Hand-over from the visit on Tuesday. The customer supplies robots to builders of milling cells, who carve large shapes from foam. They want a six-axis milling robot arm, complete with its spindle, and expect to take 300 a year.

**Work.** It must carry 210 kg at the tool flange and reach 2,900 mm from its upright axis to the wrist centre. With the 20 mm foam cutter the side force at the tip stays under 200 N. The three main axes should each manage 75°/s, the wrist axes 90°/s. It should return to a point within 0.3 mm.

**Freedom.** The arm must face every direction, with no blind sector. With power, signals and air connected, both wrist rolls must go at least 300° either way from the middle, and the wrist must bend 110° either way.

**Tool.** The cell's rack holds ISO 30 holders, and the robot changes them by itself. The spindle needs at least 7 kW and 20,000 rpm. Other tools must fit later, so the flange follows ISO 9409-1-160-6-M10.

**Place.** It stands on the cell's steel deck, to which we may weld. The robot itself must come off again without cutting. Mount and sockets together have 1.5 by 1.8 m of deck. The hall crane allows 2,100 kg for everything, mount included.

**Supply.** The control cabinet is theirs. It gives 400 V and 23.4 kW for the six axes, and has a separate inverter for the spindle. Air is at 6 bar. All lines must end at the foot of the robot.

**Surroundings.** Fine foam dust all day, and up to 40 °C in summer. They ask for IP65.

# The design

Gravity sets nearly everything here, so I start with the arm stretched out level. I place the shoulder 350 mm ahead of the upright axis, make the link arm 1,250 mm long, and put the wrist centre 1,300 mm ahead of the elbow and 55 mm below it. That reaches 350 + 1,250 + 1,301 = 2,901 mm. The flange lies 230 mm further out, so the payload alone loads the elbow with 210 × 9.81 × 1.53 = 3,150 N m. With the arm's own weight I estimate 4,850 N m. A level link arm adds about (455 kg × 1.25 m + 250 kg × 0.6 m) × 9.81 = 7,000 N m, so the shoulder sees 11,900 N m.

## Holding 11,900 N m at the shoulder

The three main axes each get the same type of 5 kW servo motor, 30 N m at standstill. Through a 215:1 cycloidal reducer at 0.85 it gives 5,480 N m. To hold the shoulder alone, the motor would need 65 N m, and the 7,000 N m reducer would be overloaded too. So something else must carry part of the weight.

A steel spring is the first candidate. The pull I want rises from 26 to 35 kN over 252 mm, which is 36 N/mm, so the spring would have to be compressed by over 700 mm before it starts. There are only about 770 mm between the shoulder and the rear pivot. I take an oil cylinder with two one-litre nitrogen vessels instead. Its 60 mm bore and 35 mm rod leave 1,865 mm². At 140 bar that pulls 26 kN, and at 190 bar 35 kN. The lever with the link level is 211 mm, so it takes off about 7,500 N m and leaves 4,400 for the motor. Should the gas leak out, the motor's brake must hold the arm alone, which takes 11,900 / 215 = 55 N m. A brake sized for the motor's own 30 N m would let the arm sink, so the shoulder's motor is ordered with one of 70 N m.

It has a price. With the link leaning fully back and the forearm level, the weights nearly balance about the shoulder, so the motor has to hold back the cylinder. I estimate 5,400 N m against a rating of 5,450. At 40 °C the gas pulls 7% harder, which adds some 450 N m and overloads the motor. The gas charge of 125 bar, and the oil's 140 bar with the link upright, must therefore be reached only at 40 °C; the level arm has torque to spare for that.

The elbow has the same ratio, but its reducer is rated at 4,900 N m, so its margin is also about 1%. The upright axis carries no gravity torque. Stretched out, arm, load and motor rotor come to some 4,100 kg m², which a peak of 12,000 N m brings to 86°/s in about half a second. All six reducers are cycloidal and contain the joint's bearings, though the wrist's bend gets a ball bearing in its other cheek as well; planetary units would bring more backlash to the cutter.

## Keeping weight out of the wrist

Three wrist motors of 13 kg each, mounted at the wrist, would add 39 × 9.81 × 1.3 = 500 N m to an elbow with 50 to spare. They go behind the elbow, where they balance the forearm a little. Three nested shafts carry their torque forward: a 40 mm tube, a 25 mm tube and a 15 mm bar.

A bare 15 mm bar over 1.2 m whirls near 1,270 rpm, and this one runs at 184°/s × 100 = 3,067 rpm. So each tube holds a sealed needle bearing near its middle, which ties the three shafts together. I estimate the first whirl at 4,500 rpm then. Two shafts can run against each other at 6,090 rpm, so these bearings must be ordered for 6,500.

In the fork, mitre gears and toothed belts in one cheek lead to the bend reducer (165:1) and the flange reducer (100:1). The roll reducer (180:1) sits behind the fork. With its centre at the flange, the payload asks roll and bend for 2,060 N × 0.23 m = 474 N m, against 1,200 rated. The last axis sees 200 N × 0.43 m = 86 N m from the cutter, against 650. Turning one wrist axis also turns the next, and the controller has to cancel that.

The aluminium arm grows more than its steel shafts: 1.2 m × 11 × 10⁻⁶ × 30 K = 0.4 mm. The rear bearing of the outer tube therefore slides in its seat, with 2 mm to spare.

## Castings and joints

At 300 a year, sand castings suit these hollow, curved bodies. Weldments would need many formed walls and a stress relief, and die-casting tools for pieces this large would never be used up. Base and column are ductile iron, as their weight hardly loads a motor. Link arm, forearm, extension, wrist housing, fork and head are A356 aluminium, since iron is 2.7 times as dense. Casting asks for draft, cores with openings, and stock on every machined face. The column wall is 18 mm, the link's outer skin 15, the forearm's wall 13. The round front of the forearm is split off as two pieces that can be turned.

Bolt friction carries the torque. At the shoulder twelve M16 give 12 × 110 kN × 0.15 × 0.15 m = 29.7 kN m, against a 14 kN m peak. At the elbow six M20 give 6 × 170 kN × 0.15 × 0.088 m = 13.5 against 12. A torque wrench scatters by more than that, so the pins' share has to be worked out. Pins clock each joint. Two round pins would fight the scatter of their holes, so at least one of each pair between reducer and casting is a diamond pin.

## No blind sector, and a hose that follows

A fixed stop always costs some of the full turn. I let a finger on the column push a slider along a trough in the base, 79 mm each way, until it meets a pad. That allows ±185°. Motor cables rise through a 108 mm bore in the middle and twist over 620 mm of free length, about 300° a metre.

The solid inner shaft fills the wrist's centre, so the tool's lines go outside in a 70 mm hose. Behind the elbow hangs a loop of slack. A guide tube above the forearm feeds it forward as the wrist winds it up, and two springs in series draw it back. Separate loops serve bend and flange roll.

The spindle sits across the last axis. In line, that axis would only turn the cutter about itself, and the tip would stand far out. Across, the shaft is 120 mm ahead of the flange and the tip 430 mm to the side. I buy an air-cooled 8 kW, 24,000 rpm unit with an ISO 30 drawbar. Valves and air service unit ride on a plate beside it, so only one air line runs through the hose.

## Foot, assembly and service

A 30 mm plate on a welded tube frame goes on the deck. Eight M24 bolts on a 920 mm circle hold the base. A static moment of 14.3 kN m asks 4 × 14.3 / (8 × 0.92) = 7.8 kN of the most loaded one. Two connector boxes on the base take every line.

The base is set on a stand that is open below. The reducer between base and column is screwed to the column from underneath, and the base then hides these screws. Nobody may reach under a hanging load, so the reducer goes on with the column turned over. The two are then turned back and lowered onto the base, and are bolted to it from underneath once the stand carries them. Link arm and forearm follow on the same stand. The wrist is built on a bench and slid in with its shafts. Counterbalance, spindle, hose guides and wiring come next, and last the robot is set on its plate. The shoulder, elbow and flange-roll motors slide off their keys and can be changed alone. The brakes leave with them, and the arm would drop, so the service instructions must have the arm slung and propped first, and for the shoulder the cylinder's oil let out as well. A locking pin would fit at one angle only, which a dead motor cannot reach.

## Check against the brief

- Reach: met, 2,901 mm.
- 210 kg: to be tested. With gas and oil set for summer, my estimates leave 1% at shoulder and elbow, so at full reach the load's centre may lie only 50 / 2,060 = 24 mm beyond the flange. The customer must say whether that is enough; if not, the elbow needs a larger reducer. Acceleration peaks need measuring too.
- Speeds: met by the ratios, 83.7°/s at the slowest main axis (3,000 rpm / 215) and 100°/s at the slowest wrist axis. With the full load far out it is to be tested: lifting at 75°/s asks the elbow's 5 kW motor for 4,850 × 1.31 / 0.85 = 7.5 kW, which it can give only for short moves. Its heating over the cell's longest lifts must be worked out, and may call for a larger motor.
- Every direction: met, 370° in all.
- Wrist travel: the joints give ±350° for both rolls and ±125° bend; with the hose fitted it is to be tested. The slack is laid out for each axis run by itself. Combined, the hose's slack and the spindle's nearness to the forearm limit it, and the controller must guard that. Which combinations are lost is still to be worked out and put to the customer.
- Return within 0.3 mm: to be tested; position is sensed only at the motors. At full reach 0.3 mm is 0.36 arc minutes, with which the reducers' lost motion must be compared.
- Cutter force, spindle, ISO 30 and flange standard: met, by 86 N m against 650, 8 kW and 24,000 rpm against 7 and 20,000, the ISO 30 drawbar, and six M10 on 160 mm. Changing tools by itself is to be tested: whether 6 bar opens the drawbar must be asked of the spindle's maker.
- Deck area: met, 1,363 × 1,600 mm over plate and sockets, of 1,500 × 1,800.
- Removal without cutting: met, by the eight bolts.
- Mass: met by estimate, 1,890 kg of 2,100.
- Supply: to be tested. The motors' shaft ratings alone make 3 × 5 + 3 × 2.8 = 23.4 kW; their losses, and short peaks with several axes lifting the full load at once, come on top. I therefore specify a cap of 23.4 kW on the axes' total draw, set in the controller, which slows such moves; the limit is still to be agreed with the customer, and the moves timed under it. All lines end at the foot.
- 40 °C: to be tested. Even with the full charge at 20 °C, I estimate 270 bar after a fast stroke at 45 °C, against vessels rated 330 bar.
- IP65: to be tested. Lids have gaskets and gear rooms have seals; the split grommets under the boxes are the likeliest leak, and must give way to cable glands if dust passes. The orders for motors and spindle don't name IP65 yet, and must.

design.py (build123d, millimetres) builds the pieces and their assembly, and ends with product, the parts list, where each made piece names the folder of its shop programs. Its other words: bodies: what moves as one, the first standing still; joins: how the copies of a body hold; joints: a tree, each at 0 in the pose drawn; stops: copies that meet at the end of a range; loops: pins that close a linkage; couples: gears, screws, belts and cables; followers: pushed along until they touch; springs: their two ends; order: each copy with the way it comes from, and how far; show: about six seconds of the product at work; stands: false if it is held, hung or bolted down; mounted: what a wall, door or bench holds; pushed: stays until it is moved on; in_place: wound, tied or threaded where it sits; yearly: how many are made in a year; spec: the ratings, loads, sizes and flows of such a product; drives: what moves each axis; tools: tool points with their payload; harnesses: wires and cables with their ends, holds and runs, cut to length; tolerances: datums, sizes and fits that matter, by piece. Part 1 of 6:

FILE: design.py
"""Six-axis heavy robot, 210 kg at 2900 mm, with a milling spindle."""

import math
from collections import namedtuple
from functools import cache

from build123d import *


X, Y, Z = Vector(1, 0, 0), Vector(0, 1, 0), Vector(0, 0, 1)
ORIGIN = (0, 0, 0)

# ---- Axes. In each link's frame x points forward, y to the robot's left and z up.
PLATE_TOP = 100
SHOULDER_X, SHOULDER_Z = 350, 750
LINK_LENGTH = 1250
A4_Z = -55
EXTENSION_LENGTH = 200
WRIST_X = 1100 + EXTENSION_LENGTH
FLANGE_X = 230
LIMITS = {"A1": (-185, 185), "A2": (-61, 90), "A3": (-209, 65), "A4": (-350, 350), "A5": (-125, 125), "A6": (-350, 350)}
POSE = {"A1": -4, "A2": 24, "A3": 17, "A4": -13, "A5": -42, "A6": 11}

BASE = Pos(0, 0, PLATE_TOP) * Rot(0, 0, -90)
COLUMN = BASE * Rot(0, 0, POSE["A1"])
LINK = COLUMN * Pos(SHOULDER_X, 0, SHOULDER_Z) * Rot(0, POSE["A2"], 0)
ARM = LINK * Pos(0, 0, LINK_LENGTH) * Rot(0, POSE["A3"], 0)
FORK = ARM * Pos(WRIST_X, 0, A4_Z) * Rot(POSE["A4"], 0, 0)
HEAD = FORK * Rot(0, POSE["A5"], 0)
TOOL = HEAD * Pos(FLANGE_X, 0, 0) * Rot(POSE["A6"], 0, 0)

# ---- Shop standards
PITCH = {3: 0.5, 4: 0.7, 5: 0.8, 6: 1, 8: 1.25, 10: 1.5, 12: 1.75, 16: 2, 20: 2.5, 24: 3}
CLEAR = {3: 3.4, 4: 4.5, 5: 5.5, 6: 6.6, 8: 9, 10: 11, 12: 13.5, 16: 17.5, 20: 22, 24: 26}
CAP_HEAD = {3: (5.5, 2.5), 4: (7, 3), 5: (8.5, 4), 6: (10, 5), 8: (13, 6), 10: (16, 8), 12: (18, 10), 16: (24, 14), 20: (30, 17)}
HEX_HEAD = {8: (13, 5.3), 10: (16, 6.4), 12: (18, 7.5), 20: (30, 12.5), 24: (36, 15)}
BUTTON_HEAD, SUNK_HEAD = {4: (7.6, 2.2, 2.5), 6: (10.5, 3.3, 4), 8: (14, 4.4, 5)}, 13.4
PLAY = 0.06  # off every pilot and running shaft
WIDE_PLAY = 0.2  # off pilots over 250 across
TIGHT = 0.02  # interference of dowels, bearing rings, and keyed hubs that are warmed to go on
OVERSIZE = 0.08  # thin cups, bushes and tubes that are pressed in
RUBBER_GRIP = 0.4  # rubber seals, caps and plugs in their bores
STOCK = 4  # on the machined faces of the large castings
PORT_PITCH = 1.5  # oil plugs DIN 906, and hydraulic ports ISO 9974

# A milled face, seat or bore: floor centres, diameter and height. With size it is a rectangle with corners of that diameter.
# core: the opening in its floor; lead: chamfer at its mouth; stock: metal on its floor.
Seat = namedtuple("Seat", "up at d height core lead size stock", defaults=(0, 0, None, None))
# Holes from their mouths: "drill", "ream", "tap" (blind) or "tap through". fine: the pitch, if it is not coarse.
Holes = namedtuple("Holes", "up at d depth kind fine", defaults=("drill", None))


# ---- Sketch and feature helpers
def facing(at, up):
    """The plane through a point that looks along up; its x is the link's x, or y if it looks along x."""
    return Plane(at, x_dir=Y if abs(Vector(up).X) > 0.999 else X - Vector(up) * Vector(up).X, z_dir=up)


def place(at, up=Z, turn=0):
    return facing(at, up).location * Rot(0, 0, turn)


def polar(radius, angle):
    return radius * math.cos(math.radians(angle)), radius * math.sin(math.radians(angle))


def spots(at, up, points):
    return [tuple(facing(at, up).from_local_coords(p)) for p in points]


def circle_of(at, up, pcd, count, start=None):
    """A bolt circle, straddling the plane's x unless it has a start angle."""
    start = 180 / count if start is None else start
    return spots(at, up, [polar(pcd / 2, start + 360 * k / count) for k in range(count)])


def corners_of(at, up, width, height):
    return spots(at, up, [(u * width / 2, v * height / 2) for u, v in ((1, 1), (-1, 1), (-1, -1), (1, -1))])


def shifted(points, by):
    return [tuple(Vector(p) + by) for p in points]


def closed(arcs):
    """The face inside arcs (start, middle, end) that straight lines join."""
    edges = []
    for (a, m, b), following in zip(arcs, arcs[1:] + arcs[:1]):
        if (b - a).length > 1e-6:
            edges.append(Edge.make_three_point_arc(a, m, b))
        if (following[0] - b).length > 1e-6:
            edges.append(Edge.make_line(b, following[0]))
    face = Face(Wire(edges))
    return face if face.normal_at().Z > 0 else closed([arc[::-1] for arc in arcs[::-1]])


def outline(corners):
    """A polygon of corners (u, v) or (u, v, radius)."""
    points, arcs = [Vector(c[0], c[1]) for c in corners], []
    for k, (p, corner) in enumerate(zip(points, corners)):
        if len(corner) < 3:
            arcs.append((p, p, p))
            continue
        back, on = (points[k - 1] - p).normalized(), (points[(k + 1) % len(points)] - p).normalized()
        half, r = math.acos(back.dot(on)) / 2, corner[2]
        arcs.append((p + back * (r / math.tan(half)), p + (back + on).normalized() * (r / math.sin(half) - r), p + on * (r / math.tan(half))))
    return closed(arcs)


def oblong(u0, u1, v0, v1, radius=0):
    return outline([(u, v, radius) if radius else (u, v) for u, v in ((u0, v0), (u1, v0), (u1, v1), (u0, v1))])


def around(circles):
    """The outline that runs anticlockwise round circles (u, v, radius); a negative radius is a hollow."""
    normals, arcs = [], []
    for a, b in zip(circles, circles[1:] + circles[:1]):
        normals.append(math.degrees(math.atan2(b[1] - a[1], b[0] - a[0]) - math.acos((a[2] - b[2]) / math.dist(a[:2], b[:2]))))
    for k, (u, v, r) in enumerate(circles):
        sweep = (normals[k] - normals[k - 1]) % 360 - 360 * (r < 0)
        arcs.append(tuple(Vector(u, v) + Vector(polar(r, normals[k - 1] + sweep * f)) for f in (0, 0.5, 1)))
    return closed(arcs)


def plate(sketch, thickness, at=ORIGIN, up=Z, draft=0, edge=0):
    """A sketch extruded along up, with draft, and a radius round its far face."""
    with BuildPart() as part:
        extrude(sketch, thickness, taper=draft)
        if edge:
            fillet(part.faces().sort_by(Axis.Z)[-1].edges(), edge)
    return place(at, up) * part.part


def prism(sketch, y0, y1, draft=0, edge=0):
    """A side view (x, z) extruded from y0 to y1."""
    part = plate(sketch, abs(y1 - y0), (0, y0, 0), -Y, draft, edge)
    return part if y1 < y0 else part.mirror(Plane.XZ.offset(-y0))


def turned(profile, at=ORIGIN, up=Z):
    """A profile of corners (radius, height) revolved about up."""
    with BuildPart() as part:
        revolve(Plane.XZ * outline(profile), Axis.Z)
    return place(at, up) * part.part


def rod(d, length, at=ORIGIN, up=Z):
    return Solid.make_cylinder(d / 2, length, facing(at, up))


def ring(bore, d, z0, z1):
    return [(bore / 2, z0), (d / 2, z0), (d / 2, z1), (bore / 2, z1)]


def boss(d, height, at, up, draft=3, edge=3):
    """A cast boss, d across at its top face, which lies at the point given."""
    return turned([(0, -height), (d / 2 + height * math.tan(math.radians(draft)), -height), (d / 2, 0, edge), (0, 0)], at, up)


def block(x0, x1, y0, y1, z0, z1):
    return Solid.make_box(x1 - x0, y1 - y0, z1 - z0, Plane((x0, y0, z0)))


def hexagon(flats):
    return outline([polar(flats / math.sqrt(3), 60 * k) for k in range(6)])


def lofted(rows, wall=0, draft=1.5):
    """A body along x through rows (x, half width, bottom, top, corner radius), drafted both ways from y = 0."""
    wires = []
    for x, half, z0, z1, r in rows:
        half, z0, z1, r = half - wall, z0 + wall, z1 - wall, max(r - wall, 8)
        lean = half * math.tan(math.radians(draft))
        section = outline([(0, z0), (half, z0 + lean, r), (half, z1 - lean, r), (0, z1), (-half, z1 - lean, r), (-half, z0 + lean, r)])
        wires.append(Plane.YZ.offset(x) * section.outer_wire())
    return Solid.make_loft(wires)


def cut(*shapes):
    add(list(shapes), mode=Mode.SUBTRACT)


def cutter(feature):
    """The room that a seat or hole takes, standing on its own origin."""
    r = feature.d / 2
    if isinstance(feature, Holes):
        if feature.kind != "tap":
            return rod(feature.d, feature.depth, (0, 0, -feature.depth))
        pitch = feature.fine or PITCH[feature.d]
        core, floor = round(feature.d - pitch + 0.01, 1) / 2, -feature.depth - 2 * pitch
        return turned([(0, 0), (r, 0), (r, -feature.depth), (core, -feature.depth), (core, floor), (0, floor)])
    if feature.size:
        w, h = feature.size
        return plate(oblong(-w / 2, w / 2, -h / 2, h / 2, r), feature.height)
    mouth = [(r, feature.height - feature.lead)] * bool(feature.lead) + [(r + feature.lead, feature.height)]
    return turned([(0, 0), (r, 0), *mouth, (0, feature.height)])


def machine(*features):
    cut(*[place(at, feature.up) * room for feature in features for room in [cutter(feature)] for at in feature.at])


def clearance(holes, thickness):
    """The clearance holes of a piece that lies on tapped holes."""
    return Holes(holes.up, shifted(holes.at, holes.up * thickness), CLEAR[holes.d], thickness)


def bored_out(holes):
    """Holes as seats for the boring head."""
    return Seat(holes.up, shifted(holes.at, holes.up * -holes.depth), holes.d, holes.depth)


def radial(centre, axis, radius, angle, d, depth, kind="tap", fine=None):
    """A hole that points at an axis."""
    up = Vector(spots(ORIGIN, axis, [polar(1, angle)])[0])
    return Holes(up, [tuple(Vector(centre) + up * radius)], d, depth, kind, fine)


def threads(*features):
    return [{"male": False, "d": f.d, "pitch": f.fine or PITCH[f.d], "from": list(at), "to": list(Vector(at) - f.up * f.depth)}
            for f in features if isinstance(f, Holes) and f.kind.startswith("tap") for at in f.at]


def stud(d, length, fine=None):
    return [{"male": True, "d": d, "pitch": fine or PITCH[d], "from": [0, 0, 0], "to": [0, 0, -length]}]


def on(frame, holes, grip=0):
    """The places of screws that go through grip into these holes."""
    return [frame * place(Vector(at) + holes.up * grip, holes.up) for at in holes.at]


def point(frame, *at):
    return [round(v, 3) for v in (frame * Pos(*at)).position]


def way(frame, *along):
    return [round(v, 6) for v in ((frame * Pos(*along)).position - frame.position).normalized()]


# ---- Bought drives: catalogue sizes
# A reducer's origin is the seating face of its case flange; its pilot points to -z.
Reducer = namedtuple("Reducer", "flange thick pilot pilot_length back front pcd count screw carrier_pcd carrier_screw through input_d bore input_span")
REDUCER = {
    "A1": Reducer(580, 40, 500, 15, 35, 140, 540, 24, 16, 330, 20, False, 170, 138, (-75, 110)),
    "A2": Reducer(470, 35, 400, 25, 90, 55, 436, 24, 16, 300, 16, False, 80, 32, (-93, 80)),
    "A3": Reducer(340, 28, 284, 20, 72, 48, 314, 24, 12, 176, 20, True, 60, 32, (-40, 72)),
    "A4": Reducer(210, 15, 170, 12, 30, 35, 190, 20, 8, 124, 10, False, 52, 40, (-32, 35)),
    "A5": Reducer(210, 15, 170, 12, 32, 33, 190, 20, 8, 106, 12, True, 36, 15, (-30, 20)),
    "A6": Reducer(182, 15, 140, 12, 25, 40, 162, 16, 8, 96, 10, False, 30, 15, (-25, 25)),
}
# A motor's origin is the middle of its flange face
Motor = namedtuple("Motor", "square body length flange pilot pcd screw shaft shaft_length stator rotor")
MAIN_MOTOR = Motor(190, 176, 250, 16, 180, 215, 12, 32, 58, 160, 100)
WRIST_MOTOR = Motor(155, 146, 205, 12, 130, 165, 10, 25, 70, 122, 61)
MOTOR_PILOT_LENGTH, CARRIER_RECESS, AIR_GAP = 4, 2.5, 1
DIAMOND_LAND, DIAMOND_FLANK = 0.2, 30  # a diamond pin's land as a share of its diameter, and the angle of its flanks
DIAMOND_NECK = (1, 0.3)  # width and depth of the undercut between its shank and its lands
DOWEL_POSITION = 0.05  # the zone in which a dowel hole lies
SHAFT_CENTRE = Holes(Z, [(0, 0, MAIN_MOTOR.shaft_length)], 12, 28, "tap")  # DIN 332 D
OIL_PORTS = {"A2": (118, 90), "A3": (98, 120)}  # radius and angle of the pair in the carrier's face


def carrier_bolts(axis, at, up):
    """Three groups between the cranks: pairs that pass through the carrier's pillars, or fours in its end face."""
    r = REDUCER[axis]
    return spots(at, up, [polar(r.carrier_pcd / 2, 60 + 120 * k + a) for k in range(3) for a in ((-15, 15) if r.through else (-45, -15, 15, 45))])


def carrier_dowels(axis, at, up):
    """Two dowels clock a carrier, and share its torque with the bolts."""
    r = REDUCER[axis]
    d = 20 if r.carrier_screw > 12 else 8
    return Holes(up, spots(at, up, [polar(r.carrier_pcd / 2, s * (100 if r.through else 90)) for s in (1, -1)]), d, d + 2, "ream")


def oil_ports(axis, at, up):
    radius, angle = OIL_PORTS[axis]
    return spots(at, up, [polar(radius, s * angle) for s in (1, -1)])


def case_bolts(axis, at, up, depth):
    r = REDUCER[axis]
    return Holes(up, circle_of(at, up, r.pcd, r.count), r.screw, depth, "tap")


def pilot_seat(axis, at, up):
    r = REDUCER[axis]
    return Seat(up, shifted([at], up * -(r.pilot_length + 1)), r.pilot, r.pilot_length + 1, r.pilot - 14, 1)


def motor_bolts(motor, at, up, depth, kind="tap"):
    return Holes(up, circle_of(at, up, motor.pcd, 4), motor.screw, depth, kind)


def motor_seat(motor, centres, up, core, gap=1):
    return Seat(up, shifted(centres, up * -(MOTOR_PILOT_LENGTH + gap)), motor.pilot, MOTOR_PILOT_LENGTH + gap, core, 1)


def carrier_pilot(axis):
    return math.floor(0.86 * REDUCER[axis].pilot - 0.6)


def carrier_seat(axis, at, up, core):
    """The recess that centres a carrier."""
    return Seat(up, [at], carrier_pilot(axis), CARRIER_RECESS, core, 0.5)


# ---- End stops. A buffer's face lies in a plane through its axis, which the stop reaches 2 degrees beyond the end of travel.
BUFFER, WRIST_BUFFER, LUG_DRAFT = (50, 32, 16, 20), (30, 16, 8, 10), 2  # diameter, height, stud and its length


def behind(angle, side, u, v):
    """The point u along a buffer's plane and v behind it; side is +1 where its lug lies at greater angles."""
    return tuple(Vector(polar(u, angle)) + Vector(polar(v, angle + 90 * side)))[:2]


def buffer_hole(angle, side, radius, y, root, z=0):
    """The thread of a buffer in the drafted face of a lug that rises from y = root."""
    lean, (out_x, out_z) = math.tan(math.radians(LUG_DRAFT)), polar(1, angle - 90 * side)
    u, v = behind(angle, side, radius, BUFFER[1] + (y - root) * lean)
    return Holes(Vector(out_x, lean, out_z).normalized(), [(u, y, z + v)], BUFFER[2], BUFFER[3] + 2, "tap")


# ---- Zeroing gauges. With an axis at zero, the feeler of its cartridge drops into the notch of a pin in the next link
GAUGE_REACH, NOTCH_PIN_D, NOTCH_PIN_LENGTH, NOTCH_DEPTH = 22, 8, 16, 2
GAUGE_BAR, GAUGE_BAR_WIDTH, GAUGE_BAR_SCREWS = 12, 40, (75, 100)


def gauge(at, up, along):
    """A cartridge's seat: z points away from the pin, and x along its notch."""
    return Plane(at, x_dir=along, z_dir=up).location


def holes_in(frame, points, d, depth, kind):
    return Holes(Plane(frame).z_dir, [tuple((frame * Pos(p)).position) for p in points], d, depth, kind)


def notch_seat(frame, proud):
    return holes_in(frame, [(0, 0, -GAUGE_REACH - proud)], NOTCH_PIN_D, NOTCH_PIN_LENGTH - proud, "ream")


def bar_screws(frame):
    return holes_in(frame, [(x, 0, -GAUGE_BAR) for x in GAUGE_BAR_SCREWS], 6, 15, "tap")


# ---- Base
BASE_D, BASE_FLATS, BASE_FLANGE, BASE_LEDGE, BASE_TOP = 1000, 880, 42, 92, 150
BASE_PLATE = 30  # under the reducer
SHELF_END, SHELF_HALF = -690, 235  # carries the connector boxes
GUARD_TOP, GUARD_POST_R = 292, 372
ANCHOR_PCD, ANCHOR_SPREAD = 920, 8
BOX_X, BOX_Y = -565, 116
TUBE_D, TUBE_BORE, TUBE_SEAL_D, TUBE_SEAL_WIDTH = 120, 108, 150, 12
BASE_OUTSIDE = [(0, -STOCK), (BASE_D / 2, -STOCK), (BASE_D / 2 - 1, BASE_FLANGE + 2, 14), (442, BASE_LEDGE, 6), (392, BASE_LEDGE, 30),
                (232, BASE_TOP - 6, 10), (222, BASE_TOP + STOCK), (0, BASE_TOP + STOCK)]
BASE_ROOM = [(0, -40), (424, -40), (426, -STOCK), (420, 62, 30), (225, BASE_TOP - BASE_PLATE - STOCK, 30), (68, BASE_TOP - BASE_PLATE - STOCK), (66, BASE_TOP + 30), (0, BASE_TOP + 30)]
ANCHORS = Holes(Z, [(*polar(ANCHOR_PCD / 2, 45 + 90 * k + a), 0) for k in range(4) for a in (-ANCHOR_SPREAD, ANCHOR_SPREAD)], 24, 30, "tap through")
BASE_PINS = circle_of(ORIGIN, Z, ANCHOR_PCD, 2, -45)
BASE_DRAINS = Holes(Z, [p for start in (30, 60) for p in circle_of((0, 0, BASE_LEDGE), Z, 790, 4, start)], 6.8, 40)  # they also hold it on the machine
GUARD_SCREWS = Holes(Z, circle_of((0, 0, GUARD_TOP), Z, 2 * GUARD_POST_R, 4), 6, 14, "tap")
A1_CARRIER_BOLTS = Holes(-Z, carrier_bolts("A1", (0, 0, BASE_TOP - BASE_PLATE), -Z), CLEAR[20], BASE_PLATE)
A1_DOWELS = carrier_dowels("A1", (0, 0, BASE_TOP), Z)
BOX_CENTRES = [(BOX_X, y, BASE_LEDGE - STOCK) for y in (BOX_Y, -BOX_Y)]
BOX_FEET, BOX_HOLE_D, BOX_HOLE_X = (150, 160), 80, 45
BOX_SCREWS = Holes(Z, [p for c in BOX_CENTRES for p in corners_of(c, Z, *BOX_FEET)], 6, 12, "tap")
BASE_CLIPS = Holes(-Z, [(-405, y, 68) for y in (-25, 25, 85)], 8, 12, "tap")
HAND_HOLE = (-60, 90, -62, 62)  # under each box, to reach the cable clips
A1_GAUGE_ANGLE = 55
A1_GAUGE = Rot(0, 0, A1_GAUGE_ANGLE) * gauge((GUARD_POST_R, 0, 323), Z, X)
A1_NOTCH = notch_seat(A1_GAUGE, A1_GAUGE.position.Z - GAUGE_REACH - GUARD_TOP)
# The A1 stop trails: a finger on the column pushes a slider along a trough, and at 187 degrees each way the slider meets a pad
STOP_X, TROUGH_TOP, TROUGH, TROUGH_WALL, TROUGH_LID, STOP_PAD = -322, 196, (51, 308, 38), 22, 10, 25
SLIDER, SLIDER_NOSE = (50, 100, 37), (30, 40, 53)
TROUGH_FLOOR, SLIDER_TRAVEL = TROUGH_TOP - TROUGH[2], (TROUGH[1] - SLIDER[1]) / 2 - STOP_PAD
TROUGH_SCREWS = Holes(Z, [p for pitch in (90, 270) for p in corners_of((STOP_X, 0, TROUGH_TOP), Z, 73, pitch)], 10, 20, "tap")
# The oil of A1 leaves its lowest point, beside the tube seal, through a hose to a plug in the shelf's rear wall
SHELF_WALL, DRAIN_R, DRAIN_HOSE_D, DRAIN_HOSE_BORE, FITTING_LENGTH, FITTING_BORE = 24, 86, 12, 9, 30, 6
DRAIN_PORT = Holes(-Z, [(0, -DRAIN_R, BASE_TOP - BASE_PLATE)], 16, 12, "tap", PORT_PITCH)
DRAIN_WAY = Holes(-Z, DRAIN_PORT.at, 12, BASE_PLATE + 2)
DRAIN_OUTLET = Holes(-X, [(SHELF_END, -175, 25)], 16, SHELF_WALL + 2, "tap through", PORT_PITCH)
DRAIN_JIG = [DRAIN_PORT, DRAIN_WAY, DRAIN_OUTLET]
BASE_CUTS = [
    Seat(-Z, [ORIGIN], BASE_D + 10, STOCK, 830),
    Seat(-Z, [(-555, 0, 0)], 20, STOCK, size=(290, 2 * SHELF_HALF + 20)),
    Seat(-Z, [(0, 0, BASE_TOP - BASE_PLATE)], 380, STOCK, 130),
    A1_CARRIER_BOLTS,
    BASE_CLIPS,
    Seat(Z, [(0, 0, BASE_TOP)], 470, STOCK, 128),
    Seat(Z, [(0, 0, BASE_TOP - TUBE_SEAL_WIDTH)], TUBE_SEAL_D, TUBE_SEAL_WIDTH, 128, 1),
    A1_DOWELS,
    Seat(Z, GUARD_SCREWS.at + A1_NOTCH.at, 46, STOCK),
    GUARD_SCREWS,
    A1_NOTCH,
    Seat(Z, [(STOP_X, 0, TROUGH_TOP)], 20, STOCK, size=(TROUGH[0] + 2 * TROUGH_WALL + 8, TROUGH[1] + 2 * TROUGH_WALL + 8)),
    Seat(Z, [(STOP_X, 0, TROUGH_FLOOR)], 14, TROUGH[2], size=TROUGH[:2]),
    TROUGH_SCREWS,
    Seat(Z, shifted(ANCHORS.at, Z * (BASE_FLANGE - 2)), 48, 6),
    Seat(Z, [(BOX_X - 10, 0, BASE_LEDGE - STOCK)], 20, STOCK, size=(250, 2 * SHELF_HALF + 20)),
    BOX_SCREWS,
]
BASE_JIG = [clearance(ANCHORS, BASE_FLANGE - 2), Holes(Z, shifted(BASE_PINS, Z * BASE_FLANGE), 20.2, BASE_FLANGE, "ream")]


def trough(grow, radius):
    u, v = TROUGH[0] / 2 + grow, TROUGH[1] / 2 + grow
    return oblong(STOP_X - u, STOP_X + u, -v, v, radius)


@cache
def base_outside():
    with BuildPart() as base:
        add(turned(BASE_OUTSIDE))
        add(plate(oblong(-BASE_D, BASE_D, -BASE_FLATS / 2 - 8, BASE_FLATS / 2 + 8), 200, (0, 0, -STOCK - 1), draft=2), mode=Mode.INTERSECT)
        # Flat recesses for the pairs of anchor bolts, and a small one in front
        for angle, half in ((45, 100), (135, 100), (225, 100), (315, 100), (0, 28)):
            inner = 424 if half > 50 else 438
            cut(Rot(0, 0, angle) * plate(oblong(inner, 560, -half, half, 24), 60, (0, 0, BASE_FLANGE + 60), -Z, 4, 4))
        add(plate(oblong(SHELF_END, -330, -SHELF_HALF, SHELF_HALF, 25), BASE_LEDGE + STOCK - 1, (0, 0, -STOCK), draft=2, edge=3))
        add([boss(32, 220, at, Z, 2) for at in shifted(GUARD_SCREWS.at + A1_NOTCH.at, Z * STOCK)])
        add(plate(trough(TROUGH_WALL + 3, 22), TROUGH_TOP + STOCK - 85, Z * 85, draft=1.5))
        cut(plate(trough(-3, 10), TROUGH[2], Z * (TROUGH_TOP + STOCK), -Z, 2, 4))
    return base.part


@cache
def base_core():
    with BuildPart() as core:
        add(turned(BASE_ROOM))
        tunnel = oblong(SHELF_END + SHELF_WALL, -300, -SHELF_HALF + 16, SHELF_HALF - 16, 16)
        add(plate(tunnel, 72, (0, 0, -STOCK), draft=2, edge=8))
        add(plate(tunnel, 36, (0, 0, -STOCK), -Z, 2))
        add([plate(oblong(*HAND_HOLE, 25), 60, at, draft=2) for at in shifted(BOX_CENTRES, Z * -30)])
        add(plate(trough(4, 14), TROUGH_FLOOR - 20 - 55, Z * 55, draft=2, edge=8))
    return core.part


@cache
def make_base():
    with BuildPart() as base:
        add(base_outside())
        cut(base_core())
        machine(BASE_DRAINS, *BASE_CUTS, *BASE_JIG, *DRAIN_JIG)
    return base.part


GUARD_SHEET = 1.5
GUARD_INSIDE = [(355, GUARD_TOP), (400, GUARD_TOP, 6), (434, BASE_LEDGE + 2)]
GUARD_HOLES = [clearance(GUARD_SCREWS, GUARD_SHEET), clearance(A1_NOTCH._replace(d=10), GUARD_SHEET)]


@cache
def make_base_guard():
    (r0, top), (r1, _, bend), (r2, low) = GUARD_INSIDE
    lean, t = math.atan2(r2 - r1, top - low), GUARD_SHEET
    with BuildPart() as guard:
        add(turned([*GUARD_INSIDE, (r2 + t * math.cos(lean), low + t * math.sin(lean)), (r1 + t * math.tan(math.pi / 4 - lean / 2), top + t, bend + t), (r0, top + t)]))
        machine(*GUARD_HOLES)
    return guard.part


def trough_lid_blank():
    u, v = SLIDER_NOSE[0] / 2 + 0.5, SLIDER_NOSE[1] / 2 + SLIDER_TRAVEL + 15
    return flat(trough(TROUGH_WALL, 20) - oblong(STOP_X - u, STOP_X + u, -v, v, 3), (CLEAR[10], TROUGH_SCREWS.at))


def make_trough_lid():
    with BuildPart() as lid:
        extrude(trough_lid_blank(), TROUGH_LID, dir=Z)
    return lid.part


SLIDER_CUTS = [Seat(Z, [(s * (SLIDER_NOSE[0] / 2 + 12), 0, SLIDER[2]) for s in (1, -1)], 20, SLIDER_NOSE[2], size=(24, SLIDER_NOSE[1] + 32))]


def slider_blank():
    side = [(SLIDER[1] / 2, 0), (SLIDER[1] / 2, SLIDER[2]), (SLIDER_NOSE[1] / 2, SLIDER[2], 4), (SLIDER_NOSE[1] / 2, SLIDER[2] + SLIDER_NOSE[2], 3)]
    return outline([*side, *[(-u, *rest) for u, *rest in side[::-1]]])


def make_stop_slider():
    with BuildPart() as slider:
        add(plate(slider_blank(), SLIDER[0], X * -SLIDER[0] / 2, X))
        machine(*SLIDER_CUTS)
    return slider.part


# ---- Rotating column
COLUMN_SEAT, COLUMN_FLOOR, DISC_R = 290, 395, 412
DRUM_R, COLUMN_LEFT, COLUMN_RIGHT, COLUMN_WALL = 268, 255, -90, 18
A2_CARRIER_Y, A2_MOTOR_Y = 5, 40
A1_MODULE, A1_PINION_TEETH, A1_GEAR_TEETH, A1_GEAR_WIDTH = 3, 24, 104, 30
A1_MOTOR_ANGLE = 144
A1_MOTOR_AT = (*polar(A1_MODULE * (A1_PINION_TEETH + A1_GEAR_TEETH) / 2, A1_MOTOR_ANGLE), COLUMN_FLOOR)
MOTOR_RING, MOTOR_RING_GAP = (174, 3), 2.3  # lies between the pilot of the A1 motor and the floor of its seat
A2_MOTOR_AT = (SHOULDER_X, A2_MOTOR_Y, SHOULDER_Z)
PIVOT_X, PIVOT_Z, PIVOT_D, PIVOT_FACE, PIVOT_DEPTH = -410, 610, 50, -100, 40
HORN_Y, BRACKET_THICK, BRACKET_FOOT = -414, 40, 402
BRACKET_Y = HORN_Y + BRACKET_THICK
COLUMN_DECK = [(0, COLUMN_SEAT - 24), (296, COLUMN_SEAT - 2), (300, 298, 5), (DISC_R, 307, 3), (DISC_R, 322, 6), (298, 330, 30), (255, 384, 40), (0, COLUMN_FLOOR)]
COLUMN_SIDE = [(SHOULDER_X, SHOULDER_Z, DRUM_R), (-260, 1160, -425), (-425, 705, 30), (-440, 310, 30), (262, 290, 30), (425, 362, -125)]
COLUMN_RIGHT_WALL = [(-468, 280), (215, 280), (150, 480, 80), (62, 750, 270), (160, 945, 8), (110, 955, 60), (-180, 790, 500), (-453, 722, 30)]
COLUMN_HORN = [(-466, 280), (60, 280), (60, 316), (-130, 328, 130), (-238, 470, 12), (-466, 470, 20)]
COLUMN_WELL = [(-448, 300), (272, 300), (278, 450, 100), (350, 560), (200, 860), (60, 985, 30), (-430, 860, 30)]
COLUMN_WELL_RIGHT = [(-448, 300), (185, 300), (125, 480, 60), (70, 565, 60), (46, 750, 290), (125, 920, 10), (56, 980, 30), (-430, 858, 30)]
SHOULDER_WEB, SHOULDER_WEB_THICK = [*COLUMN_WELL_RIGHT[1:6], (SHOULDER_X, 920), (SHOULDER_X, 300)], 30  # ties the drum to the right wall and the deck
BOWL_MOUTH = [(SHOULDER_X, SHOULDER_Z, 186), (185, 650, 62)]
HOSE_WINDOW = (-420, -290, 395, 510)
POCKET_PLACES = [(x, COLUMN_LEFT + 3, 640) for x in (20, -125, -378)]  # take the fork-lift pockets for transport
SHOULDER = (SHOULDER_X, 0, SHOULDER_Z)
BAND_ANGLES, BAND_Y = (-44, 34), (-50, 22)
CABLE_HOLE = (-200, COLUMN_RIGHT, 455)
A2_STOP, A2_STOP_Y = [(278, 199), (337, 199), (337, 211), (278, 211)], -160  # radii and angles about the shoulder
A1_CASE_BOLTS = case_bolts("A1", (0, 0, COLUMN_SEAT), -Z, 24)
A1_MOTOR_BOLTS = motor_bolts(MAIN_MOTOR, A1_MOTOR_AT, Z, 17)
A2_MOTOR_BOLTS = motor_bolts(MAIN_MOTOR, A2_MOTOR_AT, Y, 20)
A2_CARRIER_BOLTS = Holes(Y, carrier_bolts("A2", A2_MOTOR_AT, Y), CLEAR[16], A2_MOTOR_Y - A2_CARRIER_Y)
BRACKET_BOLTS = Holes(-Y, [(x, BRACKET_Y, 432) for x in (-425, -290)], 20, 35, "tap through")
BRACKET_DOWEL = Holes(-Y, [(-380, BRACKET_Y, 432)], 20, BRACKET_BOLTS.depth + 2, "ream")
A2_DOWELS = carrier_dowels("A2", (SHOULDER_X, A2_CARRIER_Y, SHOULDER_Z), -Y)
RIM_CLAMPS = Holes(Z, [(*polar(385, a), 334) for a in (90, -5)], 12, 32, "tap through")
COLUMN_DRAINS = Holes(Z, [(*polar(385, a), 325) for a in (-55, -45, -35, -25, -15, 50, 60, 70, 80, 100, 110, 120)], 6.8, 22)
DECK_CLAMP = Holes(Z, [(80, -312, 340)], 12, 43, "tap through")
WALL_CLAMP = Holes(Y, [(-190, COLUMN_LEFT, 425)], 12, COLUMN_WALL, "tap through")
WELL_CLIPS = Holes(-Y, [(x, COLUMN_RIGHT, 710) for x in (-72, -26, 18)], 8, COLUMN_WALL, "tap through")
WALL_EYES = Holes(-Y, [(x, COLUMN_RIGHT, z) for x, _, z in POCKET_PLACES[:2]], 6.8, COLUMN_WALL)  # they hold it on the machine
TIE_EYES = Holes(-Y, [(x, COLUMN_RIGHT, 492) for x in range(-400, -300, 30)], 6.8, COLUMN_WALL)  # for cable ties
POCKET_BOLTS = Holes(Y, POCKET_PLACES, 16, COLUMN_WALL + 3, "tap through")
SPARE_TAPS = Holes(Y, [(-366, COLUMN_LEFT, z) for z in (545, 590)], 6, COLUMN_WALL, "tap through")
BAND_SCREWS = [radial((SHOULDER_X, 10, SHOULDER_Z), -Y, DRUM_R, a, 6, 12) for a in (BAND_ANGLES[0] + 4, BAND_ANGLES[1] - 4)]
A1_GAUGE_HOLE = holes_in(A1_GAUGE, [ORIGIN], 12, 20, "tap through")
A2_GAUGE_ANGLE = 40
A2_GAUGE = Rot(0, -A2_GAUGE_ANGLE, 0) * Pos(DRUM_R - 1, 0, 0) * Rot(0, 0, 3) * gauge((GAUGE_BAR, -65, 0), X, Y)  # about the shoulder, on a flat of the drum
A2_GAUGE_SCREWS = bar_screws(Pos(SHOULDER) * A2_GAUGE)
COLUMN_PLUGS = [Holes(Z, [(-60, -170, 389)], 16, 18, "tap through", PORT_PITCH), Holes(Y, oil_ports("A2", A2_MOTOR_AT, Y), 16, A2_MOTOR_Y - A2_CARRIER_Y, "tap through", PORT_PITCH)]
DRUM_PAD = Seat(Z, [(SHOULDER_X, 55, SHOULDER_Z + DRUM_R - 6)], 20, 6, size=(130, 130))  # the column stands on it to be milled
# Sheet covers on the column's back and round the hose window, and the plate on its drum
COVER_SHEET, PLATE_SHEET, RATING_PLATE, TYPE_PLATE = 2, 1, (110, 60, 4), (48, 26, 3)
BACK_LOW, BACK_HIGH = [Vector(x, 0, z) for x, z, _ in COLUMN_SIDE[3:1:-1]]
BACK_OUT = (BACK_HIGH - BACK_LOW).normalized().cross(Y)
COLUMN_BACK = Plane((BACK_LOW + BACK_HIGH) / 2 + BACK_OUT * COLUMN_SIDE[2][2], x_dir=Y, z_dir=BACK_OUT).location * Rot(0, 3, 0) * Pos(122, -20, 0)
WINDOW_PLATE = place(((HOSE_WINDOW[0] + HOSE_WINDOW[1]) / 2, COLUMN_LEFT, (HOSE_WINDOW[2] + HOSE_WINDOW[3]) / 2), Y)
DRUM_PLATE = Pos(SHOULDER_X, 32, DRUM_PAD.at[0][2])
BACK_HOLES, WINDOW_HOLES, DRUM_HOLES = corners_of(ORIGIN, Z, 196, 310) + circle_of(ORIGIN, Z, 196, 2, 0), corners_of(ORIGIN, Z, 110, 136), corners_of(ORIGIN, Z, 60, 40)
COVER_TAPS = [holes_in(COLUMN_BACK, BACK_HOLES, 6, 10, "tap"), holes_in(WINDOW_PLATE, WINDOW_HOLES, 6, 10, "tap")]
DRUM_TAPS = holes_in(DRUM_PLATE, DRUM_HOLES, 4, 8, "tap")
COLUMN_CUTS = [
    Seat(-Z, [(0, 0, COLUMN_SEAT)], 604, 6, 484),
    pilot_seat("A1", (0, 0, COLUMN_SEAT), -Z),
    Seat(-Z, [(0, 0, COLUMN_FLOOR - 12)], TUBE_D, 11, 100, 1),
    A1_CASE_BOLTS,
    Seat(Z, [A1_MOTOR_AT], 24, STOCK, 90, size=(MAIN_MOTOR.square + 10,) * 2),
    motor_seat(MAIN_MOTOR, [A1_MOTOR_AT], Z, 90, MOTOR_RING_GAP),
    A1_MOTOR_BOLTS,
    # Carrier recess, dowel holes and motor pilot are cut from one side, so that motor and reducer run in line
    Seat(-Y, [(SHOULDER_X, A2_CARRIER_Y - CARRIER_RECESS, SHOULDER_Z)], 480, A2_CARRIER_Y - CARRIER_RECESS + 3, 150),
    carrier_seat("A2", (SHOULDER_X, A2_CARRIER_Y, SHOULDER_Z), -Y, 150),
    Seat(-Y, shifted([A2_MOTOR_AT], Y), MAIN_MOTOR.pilot, A2_MOTOR_Y + 1 - A2_CARRIER_Y, 150),
    bored_out(A2_DOWELS),
    Seat(-Y, [(PIVOT_X, PIVOT_FACE, PIVOT_Z)], PIVOT_D + 46, STOCK),
    Seat(-Y, [(PIVOT_X, PIVOT_FACE + PIVOT_DEPTH, PIVOT_Z)], PIVOT_D, PIVOT_DEPTH, lead=1),
    Seat(-Y, [(-330, BRACKET_Y, BRACKET_FOOT + 10)], 20, BRACKET_THICK, size=(320, 20)),
    Seat(-Y, [(-330, BRACKET_Y, BRACKET_FOOT + 48)], 20, STOCK, size=(320, 64)),
    BRACKET_BOLTS,
    Seat(Y, [A2_MOTOR_AT], 330, STOCK, 150),
    A2_MOTOR_BOLTS,
]
COLUMN_JIG = [A2_CARRIER_BOLTS, BRACKET_DOWEL, WALL_CLAMP, RIM_CLAMPS, DECK_CLAMP, WELL_CLIPS, POCKET_BOLTS, *BAND_SCREWS, A1_GAUGE_HOLE, A2_GAUGE_SCREWS, *COLUMN_PLUGS,
              SPARE_TAPS, *COVER_TAPS, DRUM_TAPS]


def deck_bosses():
    return [boss(32, at[2] - 315, at, Z, 15) for at in RIM_CLAMPS.at + DECK_CLAMP.at]


def column_cone(lift):
    """All under the cone on which the column's tail rises from the disc."""
    return turned([(0, 200), (700, 200), (700, 410 + lift), (DISC_R - 10, 312 + lift), (0, 312 + lift)])


@cache
def column_outside():
    with BuildPart() as column:
        add(prism(around(COLUMN_SIDE), 0, COLUMN_LEFT, 3, 15))
        # The drum is crowned toward the motor bowl
        crown = turned([(DRUM_R + 10, 60), (DRUM_R - 4, 60), (DRUM_R - 16, 185, 150), (DRUM_R - 58, COLUMN_LEFT + 1), (DRUM_R + 10, COLUMN_LEFT + 1)], (SHOULDER_X, 0, SHOULDER_Z), Y)
        cut(crown & prism(outline([(SHOULDER_X, SHOULDER_Z), (380, 440), (700, 440), (700, 1100), (-20, 1100)]), 0, 300))
        add(turned([(0, 0), (DRUM_R - 1, 0), (DRUM_R - 3, 3), (0, 3)], (SHOULDER_X, 0, SHOULDER_Z), -Y))
        add(prism(outline(COLUMN_RIGHT_WALL), 0, COLUMN_RIGHT, 1.5, 4))
        cut(Pos(SHOULDER) * A2_GAUGE * block(50, 135, -30, 30, -GAUGE_BAR, 0))
        add(Pos(SHOULDER) * prism(outline([(*polar(*corner), 9) for corner in A2_STOP]), 0, A2_STOP_Y, LUG_DRAFT, 2))
        add(prism(outline(COLUMN_HORN), 0, HORN_Y, 1, 4))
        cut(column_cone(0))
        add(turned(COLUMN_DECK))
        cut(boss(28, 6, A1_GAUGE_HOLE.at[0], -Z, 15, 1))
        add(boss(PIVOT_D + 34, 20, (PIVOT_X, PIVOT_FACE - STOCK, PIVOT_Z), -Y))
        add(deck_bosses() + [boss(50, 6, at, Y, 25, 2) for at in POCKET_PLACES])
        cut(prism(oblong(-500, -150, BRACKET_FOOT + 2, 520), HORN_Y, BRACKET_Y - STOCK, 2, 3))
    return column.part

@cache
def column_core():
    axis, inside = SHOULDER, COLUMN_LEFT - COLUMN_WALL
    wall_face = A2_MOTOR_Y + STOCK
    with BuildPart() as core:
        # The well of the A1 motor, and the tray under the counterbalance
        add(prism(outline(COLUMN_WELL), 0, inside, 3))
        add(prism(outline(COLUMN_WELL_RIGHT), 0, COLUMN_RIGHT + COLUMN_WALL, 2))
        cut(turned([(0, 0), (DRUM_R - 4, 0), (DRUM_R - 7, wall_face), (0, wall_face)], axis, Y))
        cut(prism(outline(SHOULDER_WEB), 0, SHOULDER_WEB_THICK, 2, 6))
        cut(turned([(0, wall_face), (DRUM_R - 7, wall_face), (DRUM_R - 21, 185), (DRUM_R - 60, 250), (0, 250)], axis, Y) & block(0, 700, 0, 300, SHOULDER_Z, 1100))
        add(prism(oblong(-446, 50, 300, 540, 20), COLUMN_RIGHT, BRACKET_Y + BRACKET_BOLTS.depth, 1, 12))
        cut(column_cone(20), turned(COLUMN_DECK))
        half = MAIN_MOTOR.square / 2 + 5
        cut(plate(oblong(-half, half, -half, half, 22), 70, Vector(A1_MOTOR_AT) + Z * (STOCK - 70), draft=2))
        cut(boss(PIVOT_D + 34, 30, (PIVOT_X, PIVOT_FACE + PIVOT_DEPTH + 10, PIVOT_Z), Y))
        # The bowl of the A2 motor
        add(turned([(0, -40), (76, -40), (78, 0), (78, wall_face), (DRUM_R - 25, wall_face, 15), (DRUM_R - 36, 180, 60), (DRUM_R - 70, inside - 1), (0, inside - 1)], axis, Y))
        add(prism(around(BOWL_MOUTH), inside - 20, COLUMN_LEFT + 40, 2))
        add(prism(oblong(*HOSE_WINDOW, 20), inside - 20, COLUMN_LEFT + 30, 2))
        # The gear room, with the ways for pinion and cables
        add(turned([(0, 240), (245, 248), (245, 328, 4), (238, 372, 12), (TUBE_BORE / 2, 372), (TUBE_BORE / 2, 420), (0, 420)]))
        add(rod(96, 80, Vector(A1_MOTOR_AT) - Z * 65))
        add(turned([(0, -1), (48, -1), (40, 1, 6), (40, COLUMN_WALL - 1, 6), (48, COLUMN_WALL + 1), (0, COLUMN_WALL + 1)], CABLE_HOLE, Y))
    return core.part


@cache
def make_column():
    with BuildPart() as column:
        add(column_outside())
        cut(column_core())
        machine(COLUMN_DRAINS, TIE_EYES, WALL_EYES, DRUM_PAD, *COLUMN_CUTS, *COLUMN_JIG)
    return column.part


def panel(width, height, radius):
    return oblong(-width / 2, width / 2, -height / 2, height / 2, radius)


def rear_cover_blank():
    return flat(panel(220, 334, 12), (CLEAR[6], BACK_HOLES))


def window_plate_blank():
    return flat(panel(158, 158, 16) - panel(HOSE_WINDOW[1] - HOSE_WINDOW[0], HOSE_WINDOW[3] - HOSE_WINDOW[2], 20), (CLEAR[6], WINDOW_HOLES))


def drum_plate_blank():
    return flat(panel(74, 54, 5), (CLEAR[4], DRUM_HOLES))


FINGER_THICK, FINGER_GRIP, FINGER_R, FINGER_SPREAD = 30, 10, 247, 27  # the finger of the A1 stop
FINGER_TOP = COLUMN_SEAT - REDUCER["A1"].thick
FINGER_BOLTS = Holes(-Z, [(x, y, FINGER_TOP - FINGER_THICK) for x, y, _ in A1_CASE_BOLTS.at[:2] + A1_CASE_BOLTS.at[-2:]], CLEAR[16], FINGER_THICK)
FINGER_CUTS = [FINGER_BOLTS, bored_out(FINGER_BOLTS._replace(d=26, depth=FINGER_THICK - FINGER_GRIP))]


def finger_blank():
    side = [(342, 20, 4), (302, 25, 5), (298, 60, 40), polar(293, FINGER_SPREAD), polar(FINGER_R, FINGER_SPREAD)]
    return outline([*side, (FINGER_R / math.cos(math.radians(FINGER_SPREAD)), 0, FINGER_R - 7), *[(u, -v, *r) for u, v, *r in side[::-1]]])


def make_stop_finger():
    with BuildPart() as finger:
        add(plate(finger_blank(), FINGER_THICK, Z * (FINGER_TOP - FINGER_THICK)))
        machine(*FINGER_CUTS)
    return finger.part


# ---- Link arm
HUB_R, LINK_HEAD_R, LINK_WAIST, LINK_WALL, LINK_RIB = 245, 180, 138, 15, 12
HUB_FACE, LINK_FACE, A3_SEAT, SCOOP_FLOOR, CUP_FLOOR, EAR_SLOT = -50, -165, -178, -172, -268, -262
EAR_RADIUS, EAR_ANGLE, EAR_PIN_D, EAR_FACE, EAR_PIN_LENGTH = 220, 190, 35, -288, 140
EAR_X, EAR_Z = polar(EAR_RADIUS, EAR_ANGLE)
CROWN_AXIS_Y = 500  # the outer face is a barrel about this line
LINK_CROWN = [(-235, -300), (-378, 130, 500), (-388, 800, 3000), (-316, 1470)]
SCOOP = [(-340, -330), (340, -330), (215, -150, 60), (150, 85, 110), (-125, 85, 100), (-150, -100, 45), (-340, -100)]
CUP = [(0, LINK_LENGTH, 148), (0, LINK_LENGTH - 130, 95)]
HOSE_WAY_Y, HOSE_WAY = -305, (90, 66)
# Pockets between the ribs: those of the front half, which are mirrored, and those on the middle line
SIDE_POCKETS = [[(200, 262), (105, 262), (26, 385), (200, 385)], [(200, 398), (28, 398), (62, 570), (200, 570)], [(200, 583), (63, 583), (66, 750), (200, 750)],
                [(200, 763), (66, 763), (60, 915), (200, 915)], [(200, 928), (60, 928), (80, 1025), (116, 1102), (200, 1102)]]
MIDDLE_POCKETS = [[(-90, 262), (90, 262), (0, 400)], [(0, 412), (26, 455), (34, 500), (-34, 500), (-26, 455)], [(-47, 905), (47, 905), (57, 975), (-57, 975)]]
LENS = [(-36, 513, 15), (36, 513, 15), (56, 660, 300), (48, 892, 15), (-48, 892, 15), (-56, 660, 300)]
LENS_FLOOR, LENS_HOLES = -252, (600, 830)
HUB_POCKET = [(-212, 100, 12), (-143, 22, 12), (-98, 104, 40), (105, 104, 80), (168, 52, 60), (188, -25, 12), (224, -25, 12), (220, 45, 100), (178, 246, 12), (-176, 246, 12)]
LINK_INNER = [(LINK_FACE, 340), (-222, 760, 1500), (-243, 1220)]  # the ribbed face falls back toward the head
# The buffers' planes: angle, and the side of the lug. The counterbalance's piston has 6 degrees left when the forward one touches.
A2_LUGS, A2_LUG = ((302, 1), (137, -1)), [(205, BUFFER[1], 6), (333, BUFFER[1], 6), (324, 70, 20), (205, 112, 6)]
A2_LUG_TOP = -105
A3_LUGS, A3_LUG_SPAN, A3_LUG_Y = ((247, 1), (293, -1)), (188, 250), (-240, -134)
A2_BUFFERS = [buffer_hole(*lug, 305, -135, LINK_FACE) for lug in A2_LUGS]
A3_BUFFERS = [buffer_hole(*lug, sum(A3_LUG_SPAN) / 2, -160, A3_LUG_Y[0], LINK_LENGTH) for lug in A3_LUGS]
A3_STOP_ANGLE, A3_GAUGE_R, EAR_BOSS_Y = 18, 216, -212
A3_GAUGE = Rot(0, -A3_STOP_ANGLE, 0) * gauge((A3_GAUGE_R, -195, 0), X, Y)  # about the elbow
LINK_NOTCHES = [notch_seat(A2_GAUGE, 3), notch_seat(Pos(0, 0, LINK_LENGTH) * A3_GAUGE, 5)]
LINK_BOSSES = [(0, -392, z) for z in (450, 600)]  # for the brackets of other hose packs
A2_CASE_BOLTS = case_bolts("A2", (0, HUB_FACE, 0), Y, 30)
A3_CASE_BOLTS = case_bolts("A3", (0, A3_SEAT, LINK_LENGTH), Y, 26)
CUP_SCREWS = Holes(-Y, circle_of((0, CUP_FLOOR, LINK_LENGTH), -Y, 240, 8), 6, 14, "tap through")
LINK_CLAMPS = Holes(-Y, [(-35, -405, 120), (-45, -405, 1000)], 12, 22, "tap")
CUP_CLAMP = Holes(-Y, [(0, CUP_FLOOR, LINK_LENGTH - 165)], 12, 22, "tap")
LINK_PLUGS = [Holes(-Y, [(40, SCOOP_FLOOR, -160)], 16, 27, "tap through", PORT_PITCH)]
EAR_SCREW = radial((EAR_X, LINK_FACE + 2, EAR_Z), -Y, 55, EAR_ANGLE, 12, 40, "tap through")
LINK_TAPS = Holes(-Y, LINK_BOSSES, 8, 28, "tap through")
LINK_CUTS = [
    Seat(Y, [(0, HUB_FACE, 0)], 2 * HUB_R + 70, STOCK, 384),
    pilot_seat("A2", (0, HUB_FACE, 0), Y),
    A2_CASE_BOLTS,
    Seat(Y, [(0, A3_SEAT, LINK_LENGTH)], 2 * LINK_HEAD_R + 6, LINK_FACE - A3_SEAT, 270),
    pilot_seat("A3", (0, A3_SEAT, LINK_LENGTH), Y),
    A3_CASE_BOLTS,
    Seat(-Y, [(0, CUP_FLOOR, LINK_LENGTH)], 264, 3, 210),
    CUP_SCREWS,
    Seat(-Y, LINK_CLAMPS.at, 44, 3),
    LINK_CLAMPS,
    Seat(-Y, CUP_CLAMP.at, 56, 3),
    CUP_CLAMP,
    Seat(-Y, [(EAR_X, EAR_FACE, EAR_Z)], 72, 40),
    Seat(-Y, [(EAR_X, EAR_FACE + EAR_PIN_LENGTH, EAR_Z)], EAR_PIN_D, EAR_PIN_LENGTH, lead=1),
]
LINK_JIG = [LINK_TAPS, EAR_SCREW, *LINK_PLUGS, *A2_BUFFERS, *A3_BUFFERS, *LINK_NOTCHES]


def link_side(wall=0):
    hollow = 900
    waist = [(s * (LINK_WAIST + hollow), 600, -hollow - wall) for s in (1, -1)]
    return around([(0, 0, HUB_R - wall), waist[0], (0, LINK_LENGTH, LINK_HEAD_R - wall), waist[1], (EAR_X, EAR_Z, 55 - wall)])


def link_crown(wall=0):
    profile = [(CROWN_AXIS_Y - y - wall, *rest) for y, *rest in LINK_CROWN]
    return turned([(0, profile[0][1]), *profile, (0, profile[-1][1])], (0, CROWN_AXIS_Y, 0))


@cache
def link_lugs():
    (a, side_a), (b, side_b), (near, far) = *A3_LUGS, A3_LUG_SPAN
    elbow = outline([(*behind(angle, side, u, BUFFER[1]), 8) for angle, side, u in ((a, side_a, near), (a, side_a, far), (b, side_b, far), (b, side_b, near))])
    web = prism(oblong(-32, 32, -200, -165, 8), A3_LUG_Y[0], A3_SEAT - 4, LUG_DRAFT, 3)
    return [*[prism(outline([(*behind(*lug, u, v), r) for u, v, r in A2_LUG]), LINK_FACE, A2_LUG_TOP, LUG_DRAFT, 3) for lug in A2_LUGS],
            *[Pos(0, 0, LINK_LENGTH) * solid for solid in (prism(elbow, *A3_LUG_Y, LUG_DRAFT, 2), web)]]


@cache
def link_outside():
    with BuildPart() as link:
        add(prism(link_side(), LINK_FACE, -420, 1.5))
        add(link_crown(), mode=Mode.INTERSECT)
        flanks = [f for f in link.faces() if abs(f.normal_at().Y) < 0.1]
        fillet([e for f in flanks for e in f.edges() if e.bounding_box().max.Y < LINK_FACE - 20], 26)
        cut(prism(outline(SCOOP), -420, SCOOP_FLOOR, 2))
        cut(prism(around(CUP), -400, CUP_FLOOR - 3, 3, 8))
        add(prism(around([(0, 0, HUB_R), (EAR_X, EAR_Z, 55)]), LINK_FACE, LINK_FACE + 35, 2))
        add(turned([(0, 0), (HUB_R - 2, 0), (HUB_R - 5, HUB_FACE + STOCK - LINK_FACE), (0, HUB_FACE + STOCK - LINK_FACE)], (0, LINK_FACE, 0), Y))
        cut(boss(388, 110, (0, HUB_FACE - REDUCER["A2"].back - 6, 0), -Y, 1.5, 5))
        add([boss(32, 56, at, -Y, 4) for at in shifted(LINK_CLAMPS.at, -Y * 3)])
        add(link_lugs())
        cut(*[boss(22, 44, (u, LINK_FACE + 16, v), -Y, LUG_DRAFT, 6) for u, v in (behind(*lug, 251, 63) for lug in A2_LUGS)])
        add(prism(around([(*polar(r, A2_GAUGE_ANGLE), 14) for r in (228, 246)]), LINK_FACE, HUB_FACE - 4, 2))
        add([boss(24, 20, at, -Y, 12) for at in LINK_BOSSES])
        for angle in (100, A3_STOP_ANGLE):  # the second rib carries the notch of A3
            add(Pos(0, 0, LINK_LENGTH) * prism(around([(*polar(LINK_HEAD_R + out, angle), r) for out, r in ((-19, 22), (-4, 13))]), LINK_FACE, -235, 2, 5))
    return link.part


@cache
def link_core():
    inside = link_side(LINK_WALL + 3)
    pockets = [outline([(s * x, z) for x, z in corners]) for corners in SIDE_POCKETS for s in (1, -1)] + [outline(corners) for corners in MIDDLE_POCKETS]
    with BuildPart() as core:
        for pocket in pockets:
            face = (pocket & inside).face()
            sharp = [v for v in face.vertices() if not any((Vector(v) - Vector(w)).length < 1e-3 for w in inside.vertices())]
            add(prism(face.fillet_2d(9, sharp), LINK_FACE, -400))
        add(prism(outline(LENS), LENS_FLOOR - LINK_RIB, -400))
        add([prism(outline(HUB_POCKET), LINK_FACE - LINK_RIB, -400), prism(oblong(-205, -135, 28, 125, 12), EAR_SLOT - LINK_WALL, -400)])
        add(link_crown(LINK_WALL), mode=Mode.INTERSECT)
        cut(*[boss(24, 24, Vector(at) + Y * 22, Y) for at in LINK_BOSSES])
        add(prism(outline(LENS), LINK_FACE, LENS_FLOOR, 2, 10))
        add([rod(36, 30, (0, LENS_FLOOR + 5, z), -Y) for z in LENS_HOLES])
        # The way of the cable hose from the hub to the cup
        w, h = HOSE_WAY
        add(plate(oblong(-w / 2, w / 2, -h / 2, h / 2, 28), 990, (0, HOSE_WAY_Y, 60)))
        add(plate(oblong(-w, w, -h / 2, h / 2, 28), 160, (0, HOSE_WAY_Y, 404)))
        relief = plate(outline([*LINK_INNER, (LINK_FACE, LINK_INNER[-1][1])]), 500, (-250, 0, 0), X) & prism(oblong(-215, 215, 300, 1215, 20), LINK_FACE, -260, 2)
        add(relief - boss(2 * LINK_HEAD_R - 7, 100, (0, LINK_FACE - 100, LINK_LENGTH), -Y, 1.5))
        add(turned([(0, 0), (139, 0), (138, 89, 4), (108, 89), (107, 130), (0, 130)], (0, LINK_FACE, LINK_LENGTH), -Y))
        add(prism(outline([(-215, 330, 20), (-205, 250, 20), (205, 250, 20), (215, 330, 20), (215, 1440, 170), (-215, 1440, 170)]), LINK_FACE, LINK_FACE + 40, 2))
        cut(*link_lugs())
        add(Pos(0, 0, LINK_LENGTH) * prism(oblong(-18, 18, -226, -195, 10), CUP_FLOOR - 5, -196, LUG_DRAFT, 6))
        # The slot behind the ear, for the rod end
        add(prism(outline([(-330, -130, 10), (-140, -130, 10), (-165, 30, 40), (-330, 170, 10)]), SCOOP_FLOOR, EAR_SLOT, 1))
        cut(boss(64, SCOOP_FLOOR - EAR_BOSS_Y, (EAR_X, EAR_BOSS_Y, EAR_Z), -Y, 8))
    return core.part


@cache
def make_link_arm():
    with BuildPart() as link:
        add(link_outside())
        cut(link_core())
        machine(*LINK_CUTS, *LINK_JIG)
    return link.part


# ---- Forearm
ARM_REAR, ARM_FRONT, ARM_WALL, ARM_REAR_WALL = -200, 600, 13, 18
A3_CARRIER_Y, A3_MOTOR_Y, ELBOW_DRUM_R = -130, 118, 172
ELBOW_CAST_Y = A3_CARRIER_Y - CARRIER_RECESS - STOCK + 1
WRIST_MOTOR_PITCH = 162.5
ARM_FLANGE_D, ARM_PCD, SPIGOT_D, SPIGOT_LENGTH = 256, 234, 180, 6
ARM_ROWS = [(-215, 95, -308, 198, 18), (-100, 97, -278, 190, 22), (15, 100, -247, 182, 28), (130, 106, -217, 176, 40), (245, 119, -196, 160, 70),
            (360, 129, -189, 98, 118), (475, 127, -184, 75, 123), (590, 123, -180, 70, 120)]
BRIDGE_X, BRIDGE_BEARING, BRIDGE_FLOAT = -112, (40, 68, 15), 2  # the reducer locates the A4 tube, and this bearing slides in its H7 seat
ARM_CAP_X, ARM_CAP_Y, ARM_CAP_D = 420, 130, 84
STRAP_Z = 200
STRAP_PADS = [(-172, 10, STRAP_Z), (245, -30, STRAP_Z)]
STRAP_FEET = 80
WRIST_MOTORS_AT = {axis: (ARM_REAR, 0, A4_Z + k * WRIST_MOTOR_PITCH) for axis, k in (("A4", -1), ("A6", 0), ("A5", 1))}
A3_MOTOR_AT = (0, A3_MOTOR_Y, 0)
A3_MOTOR_BOLTS = motor_bolts(MAIN_MOTOR, A3_MOTOR_AT, Y, 22)
A3_CARRIER_BOLTS = Holes(-Y, carrier_bolts("A3", (0, A3_CARRIER_Y, 0), -Y), 20, 39, "tap")
A6_MOTOR_BOLTS = motor_bolts(WRIST_MOTOR, WRIST_MOTORS_AT["A6"], -X, ARM_REAR_WALL, "tap through")
BELT_MOTORS_AT, BELT_TAKE_UP = [WRIST_MOTORS_AT[axis] for axis in ("A4", "A5")], 4
BELT_MOTOR_BOLTS = Holes(-X, [p for at in BELT_MOTORS_AT for p in circle_of(at, -X, WRIST_MOTOR.pcd, 4)], 8, ARM_REAR_WALL, "tap through")
EXTENSION_BOLTS = Holes(X, circle_of((ARM_FRONT, 0, A4_Z), X, ARM_PCD, 20), 10, 23, "tap")
STRAP_SCREWS = Holes(Z, [(x, y + s * STRAP_FEET / 2, z) for x, y, z in STRAP_PADS for s in (1, -1)], 10, 18, "tap")
# A steel block on the forearm meets the link's buffers
A3_STOP_R, A3_STOP_HALF, A3_STOP_THICK, A3_STOP_PITCH = 214, 18.5, 50, 47
A3_STOP_BOLTS = Holes(-Y, spots(Y * A3_CARRIER_Y, -Y, [behind(A3_STOP_ANGLE, s, A3_STOP_R, A3_STOP_PITCH) for s in (1, -1)]), 16, 34, "tap")
A3_STOP_DOWEL = Holes(-Y, spots(Y * A3_CARRIER_Y, -Y, [polar(A3_STOP_R, A3_STOP_ANGLE)]), 20, 21, "ream")
LOOP_BRACKET_SCREWS = Holes(-Y, [(x, A3_CARRIER_Y, 10) for x in (310, 400)], 10, 18, "tap")
ARM_CLIPS = Holes(Y, [(268, ARM_CAP_Y, 45), (-166, ARM_CAP_Y, 70)], 8, 54, "tap through")
ARM_TAPS = Holes(Y, [(x, 112, -165) for x in (20, 140)], 8, 14, "tap")  # for the brackets of other hose packs
ARM_VENTS = Holes(-Y, [(x, -124, z) for x, _, z in ARM_CLIPS.at], 6.8, 46)  # they hold it on the machine and are then plugged
ARM_LANDS = {side: [(-180, side * 96, z) for z in levels] for side, levels in ((1, (-262, -218, 155)), (-1, (-262, -218)))}  # left of the ears that hold it on the machine
VENT_PLUG_Y = (-120, -95)
A3_DOWELS = carrier_dowels("A3", (0, A3_CARRIER_Y, 0), -Y)
ARM_PLUGS = [radial((0, A3_CARRIER_Y + 18, 0), -Y, ELBOW_DRUM_R, s * OIL_PORTS["A3"][1], 16, 20, fine=PORT_PITCH) for s in (1, -1)]
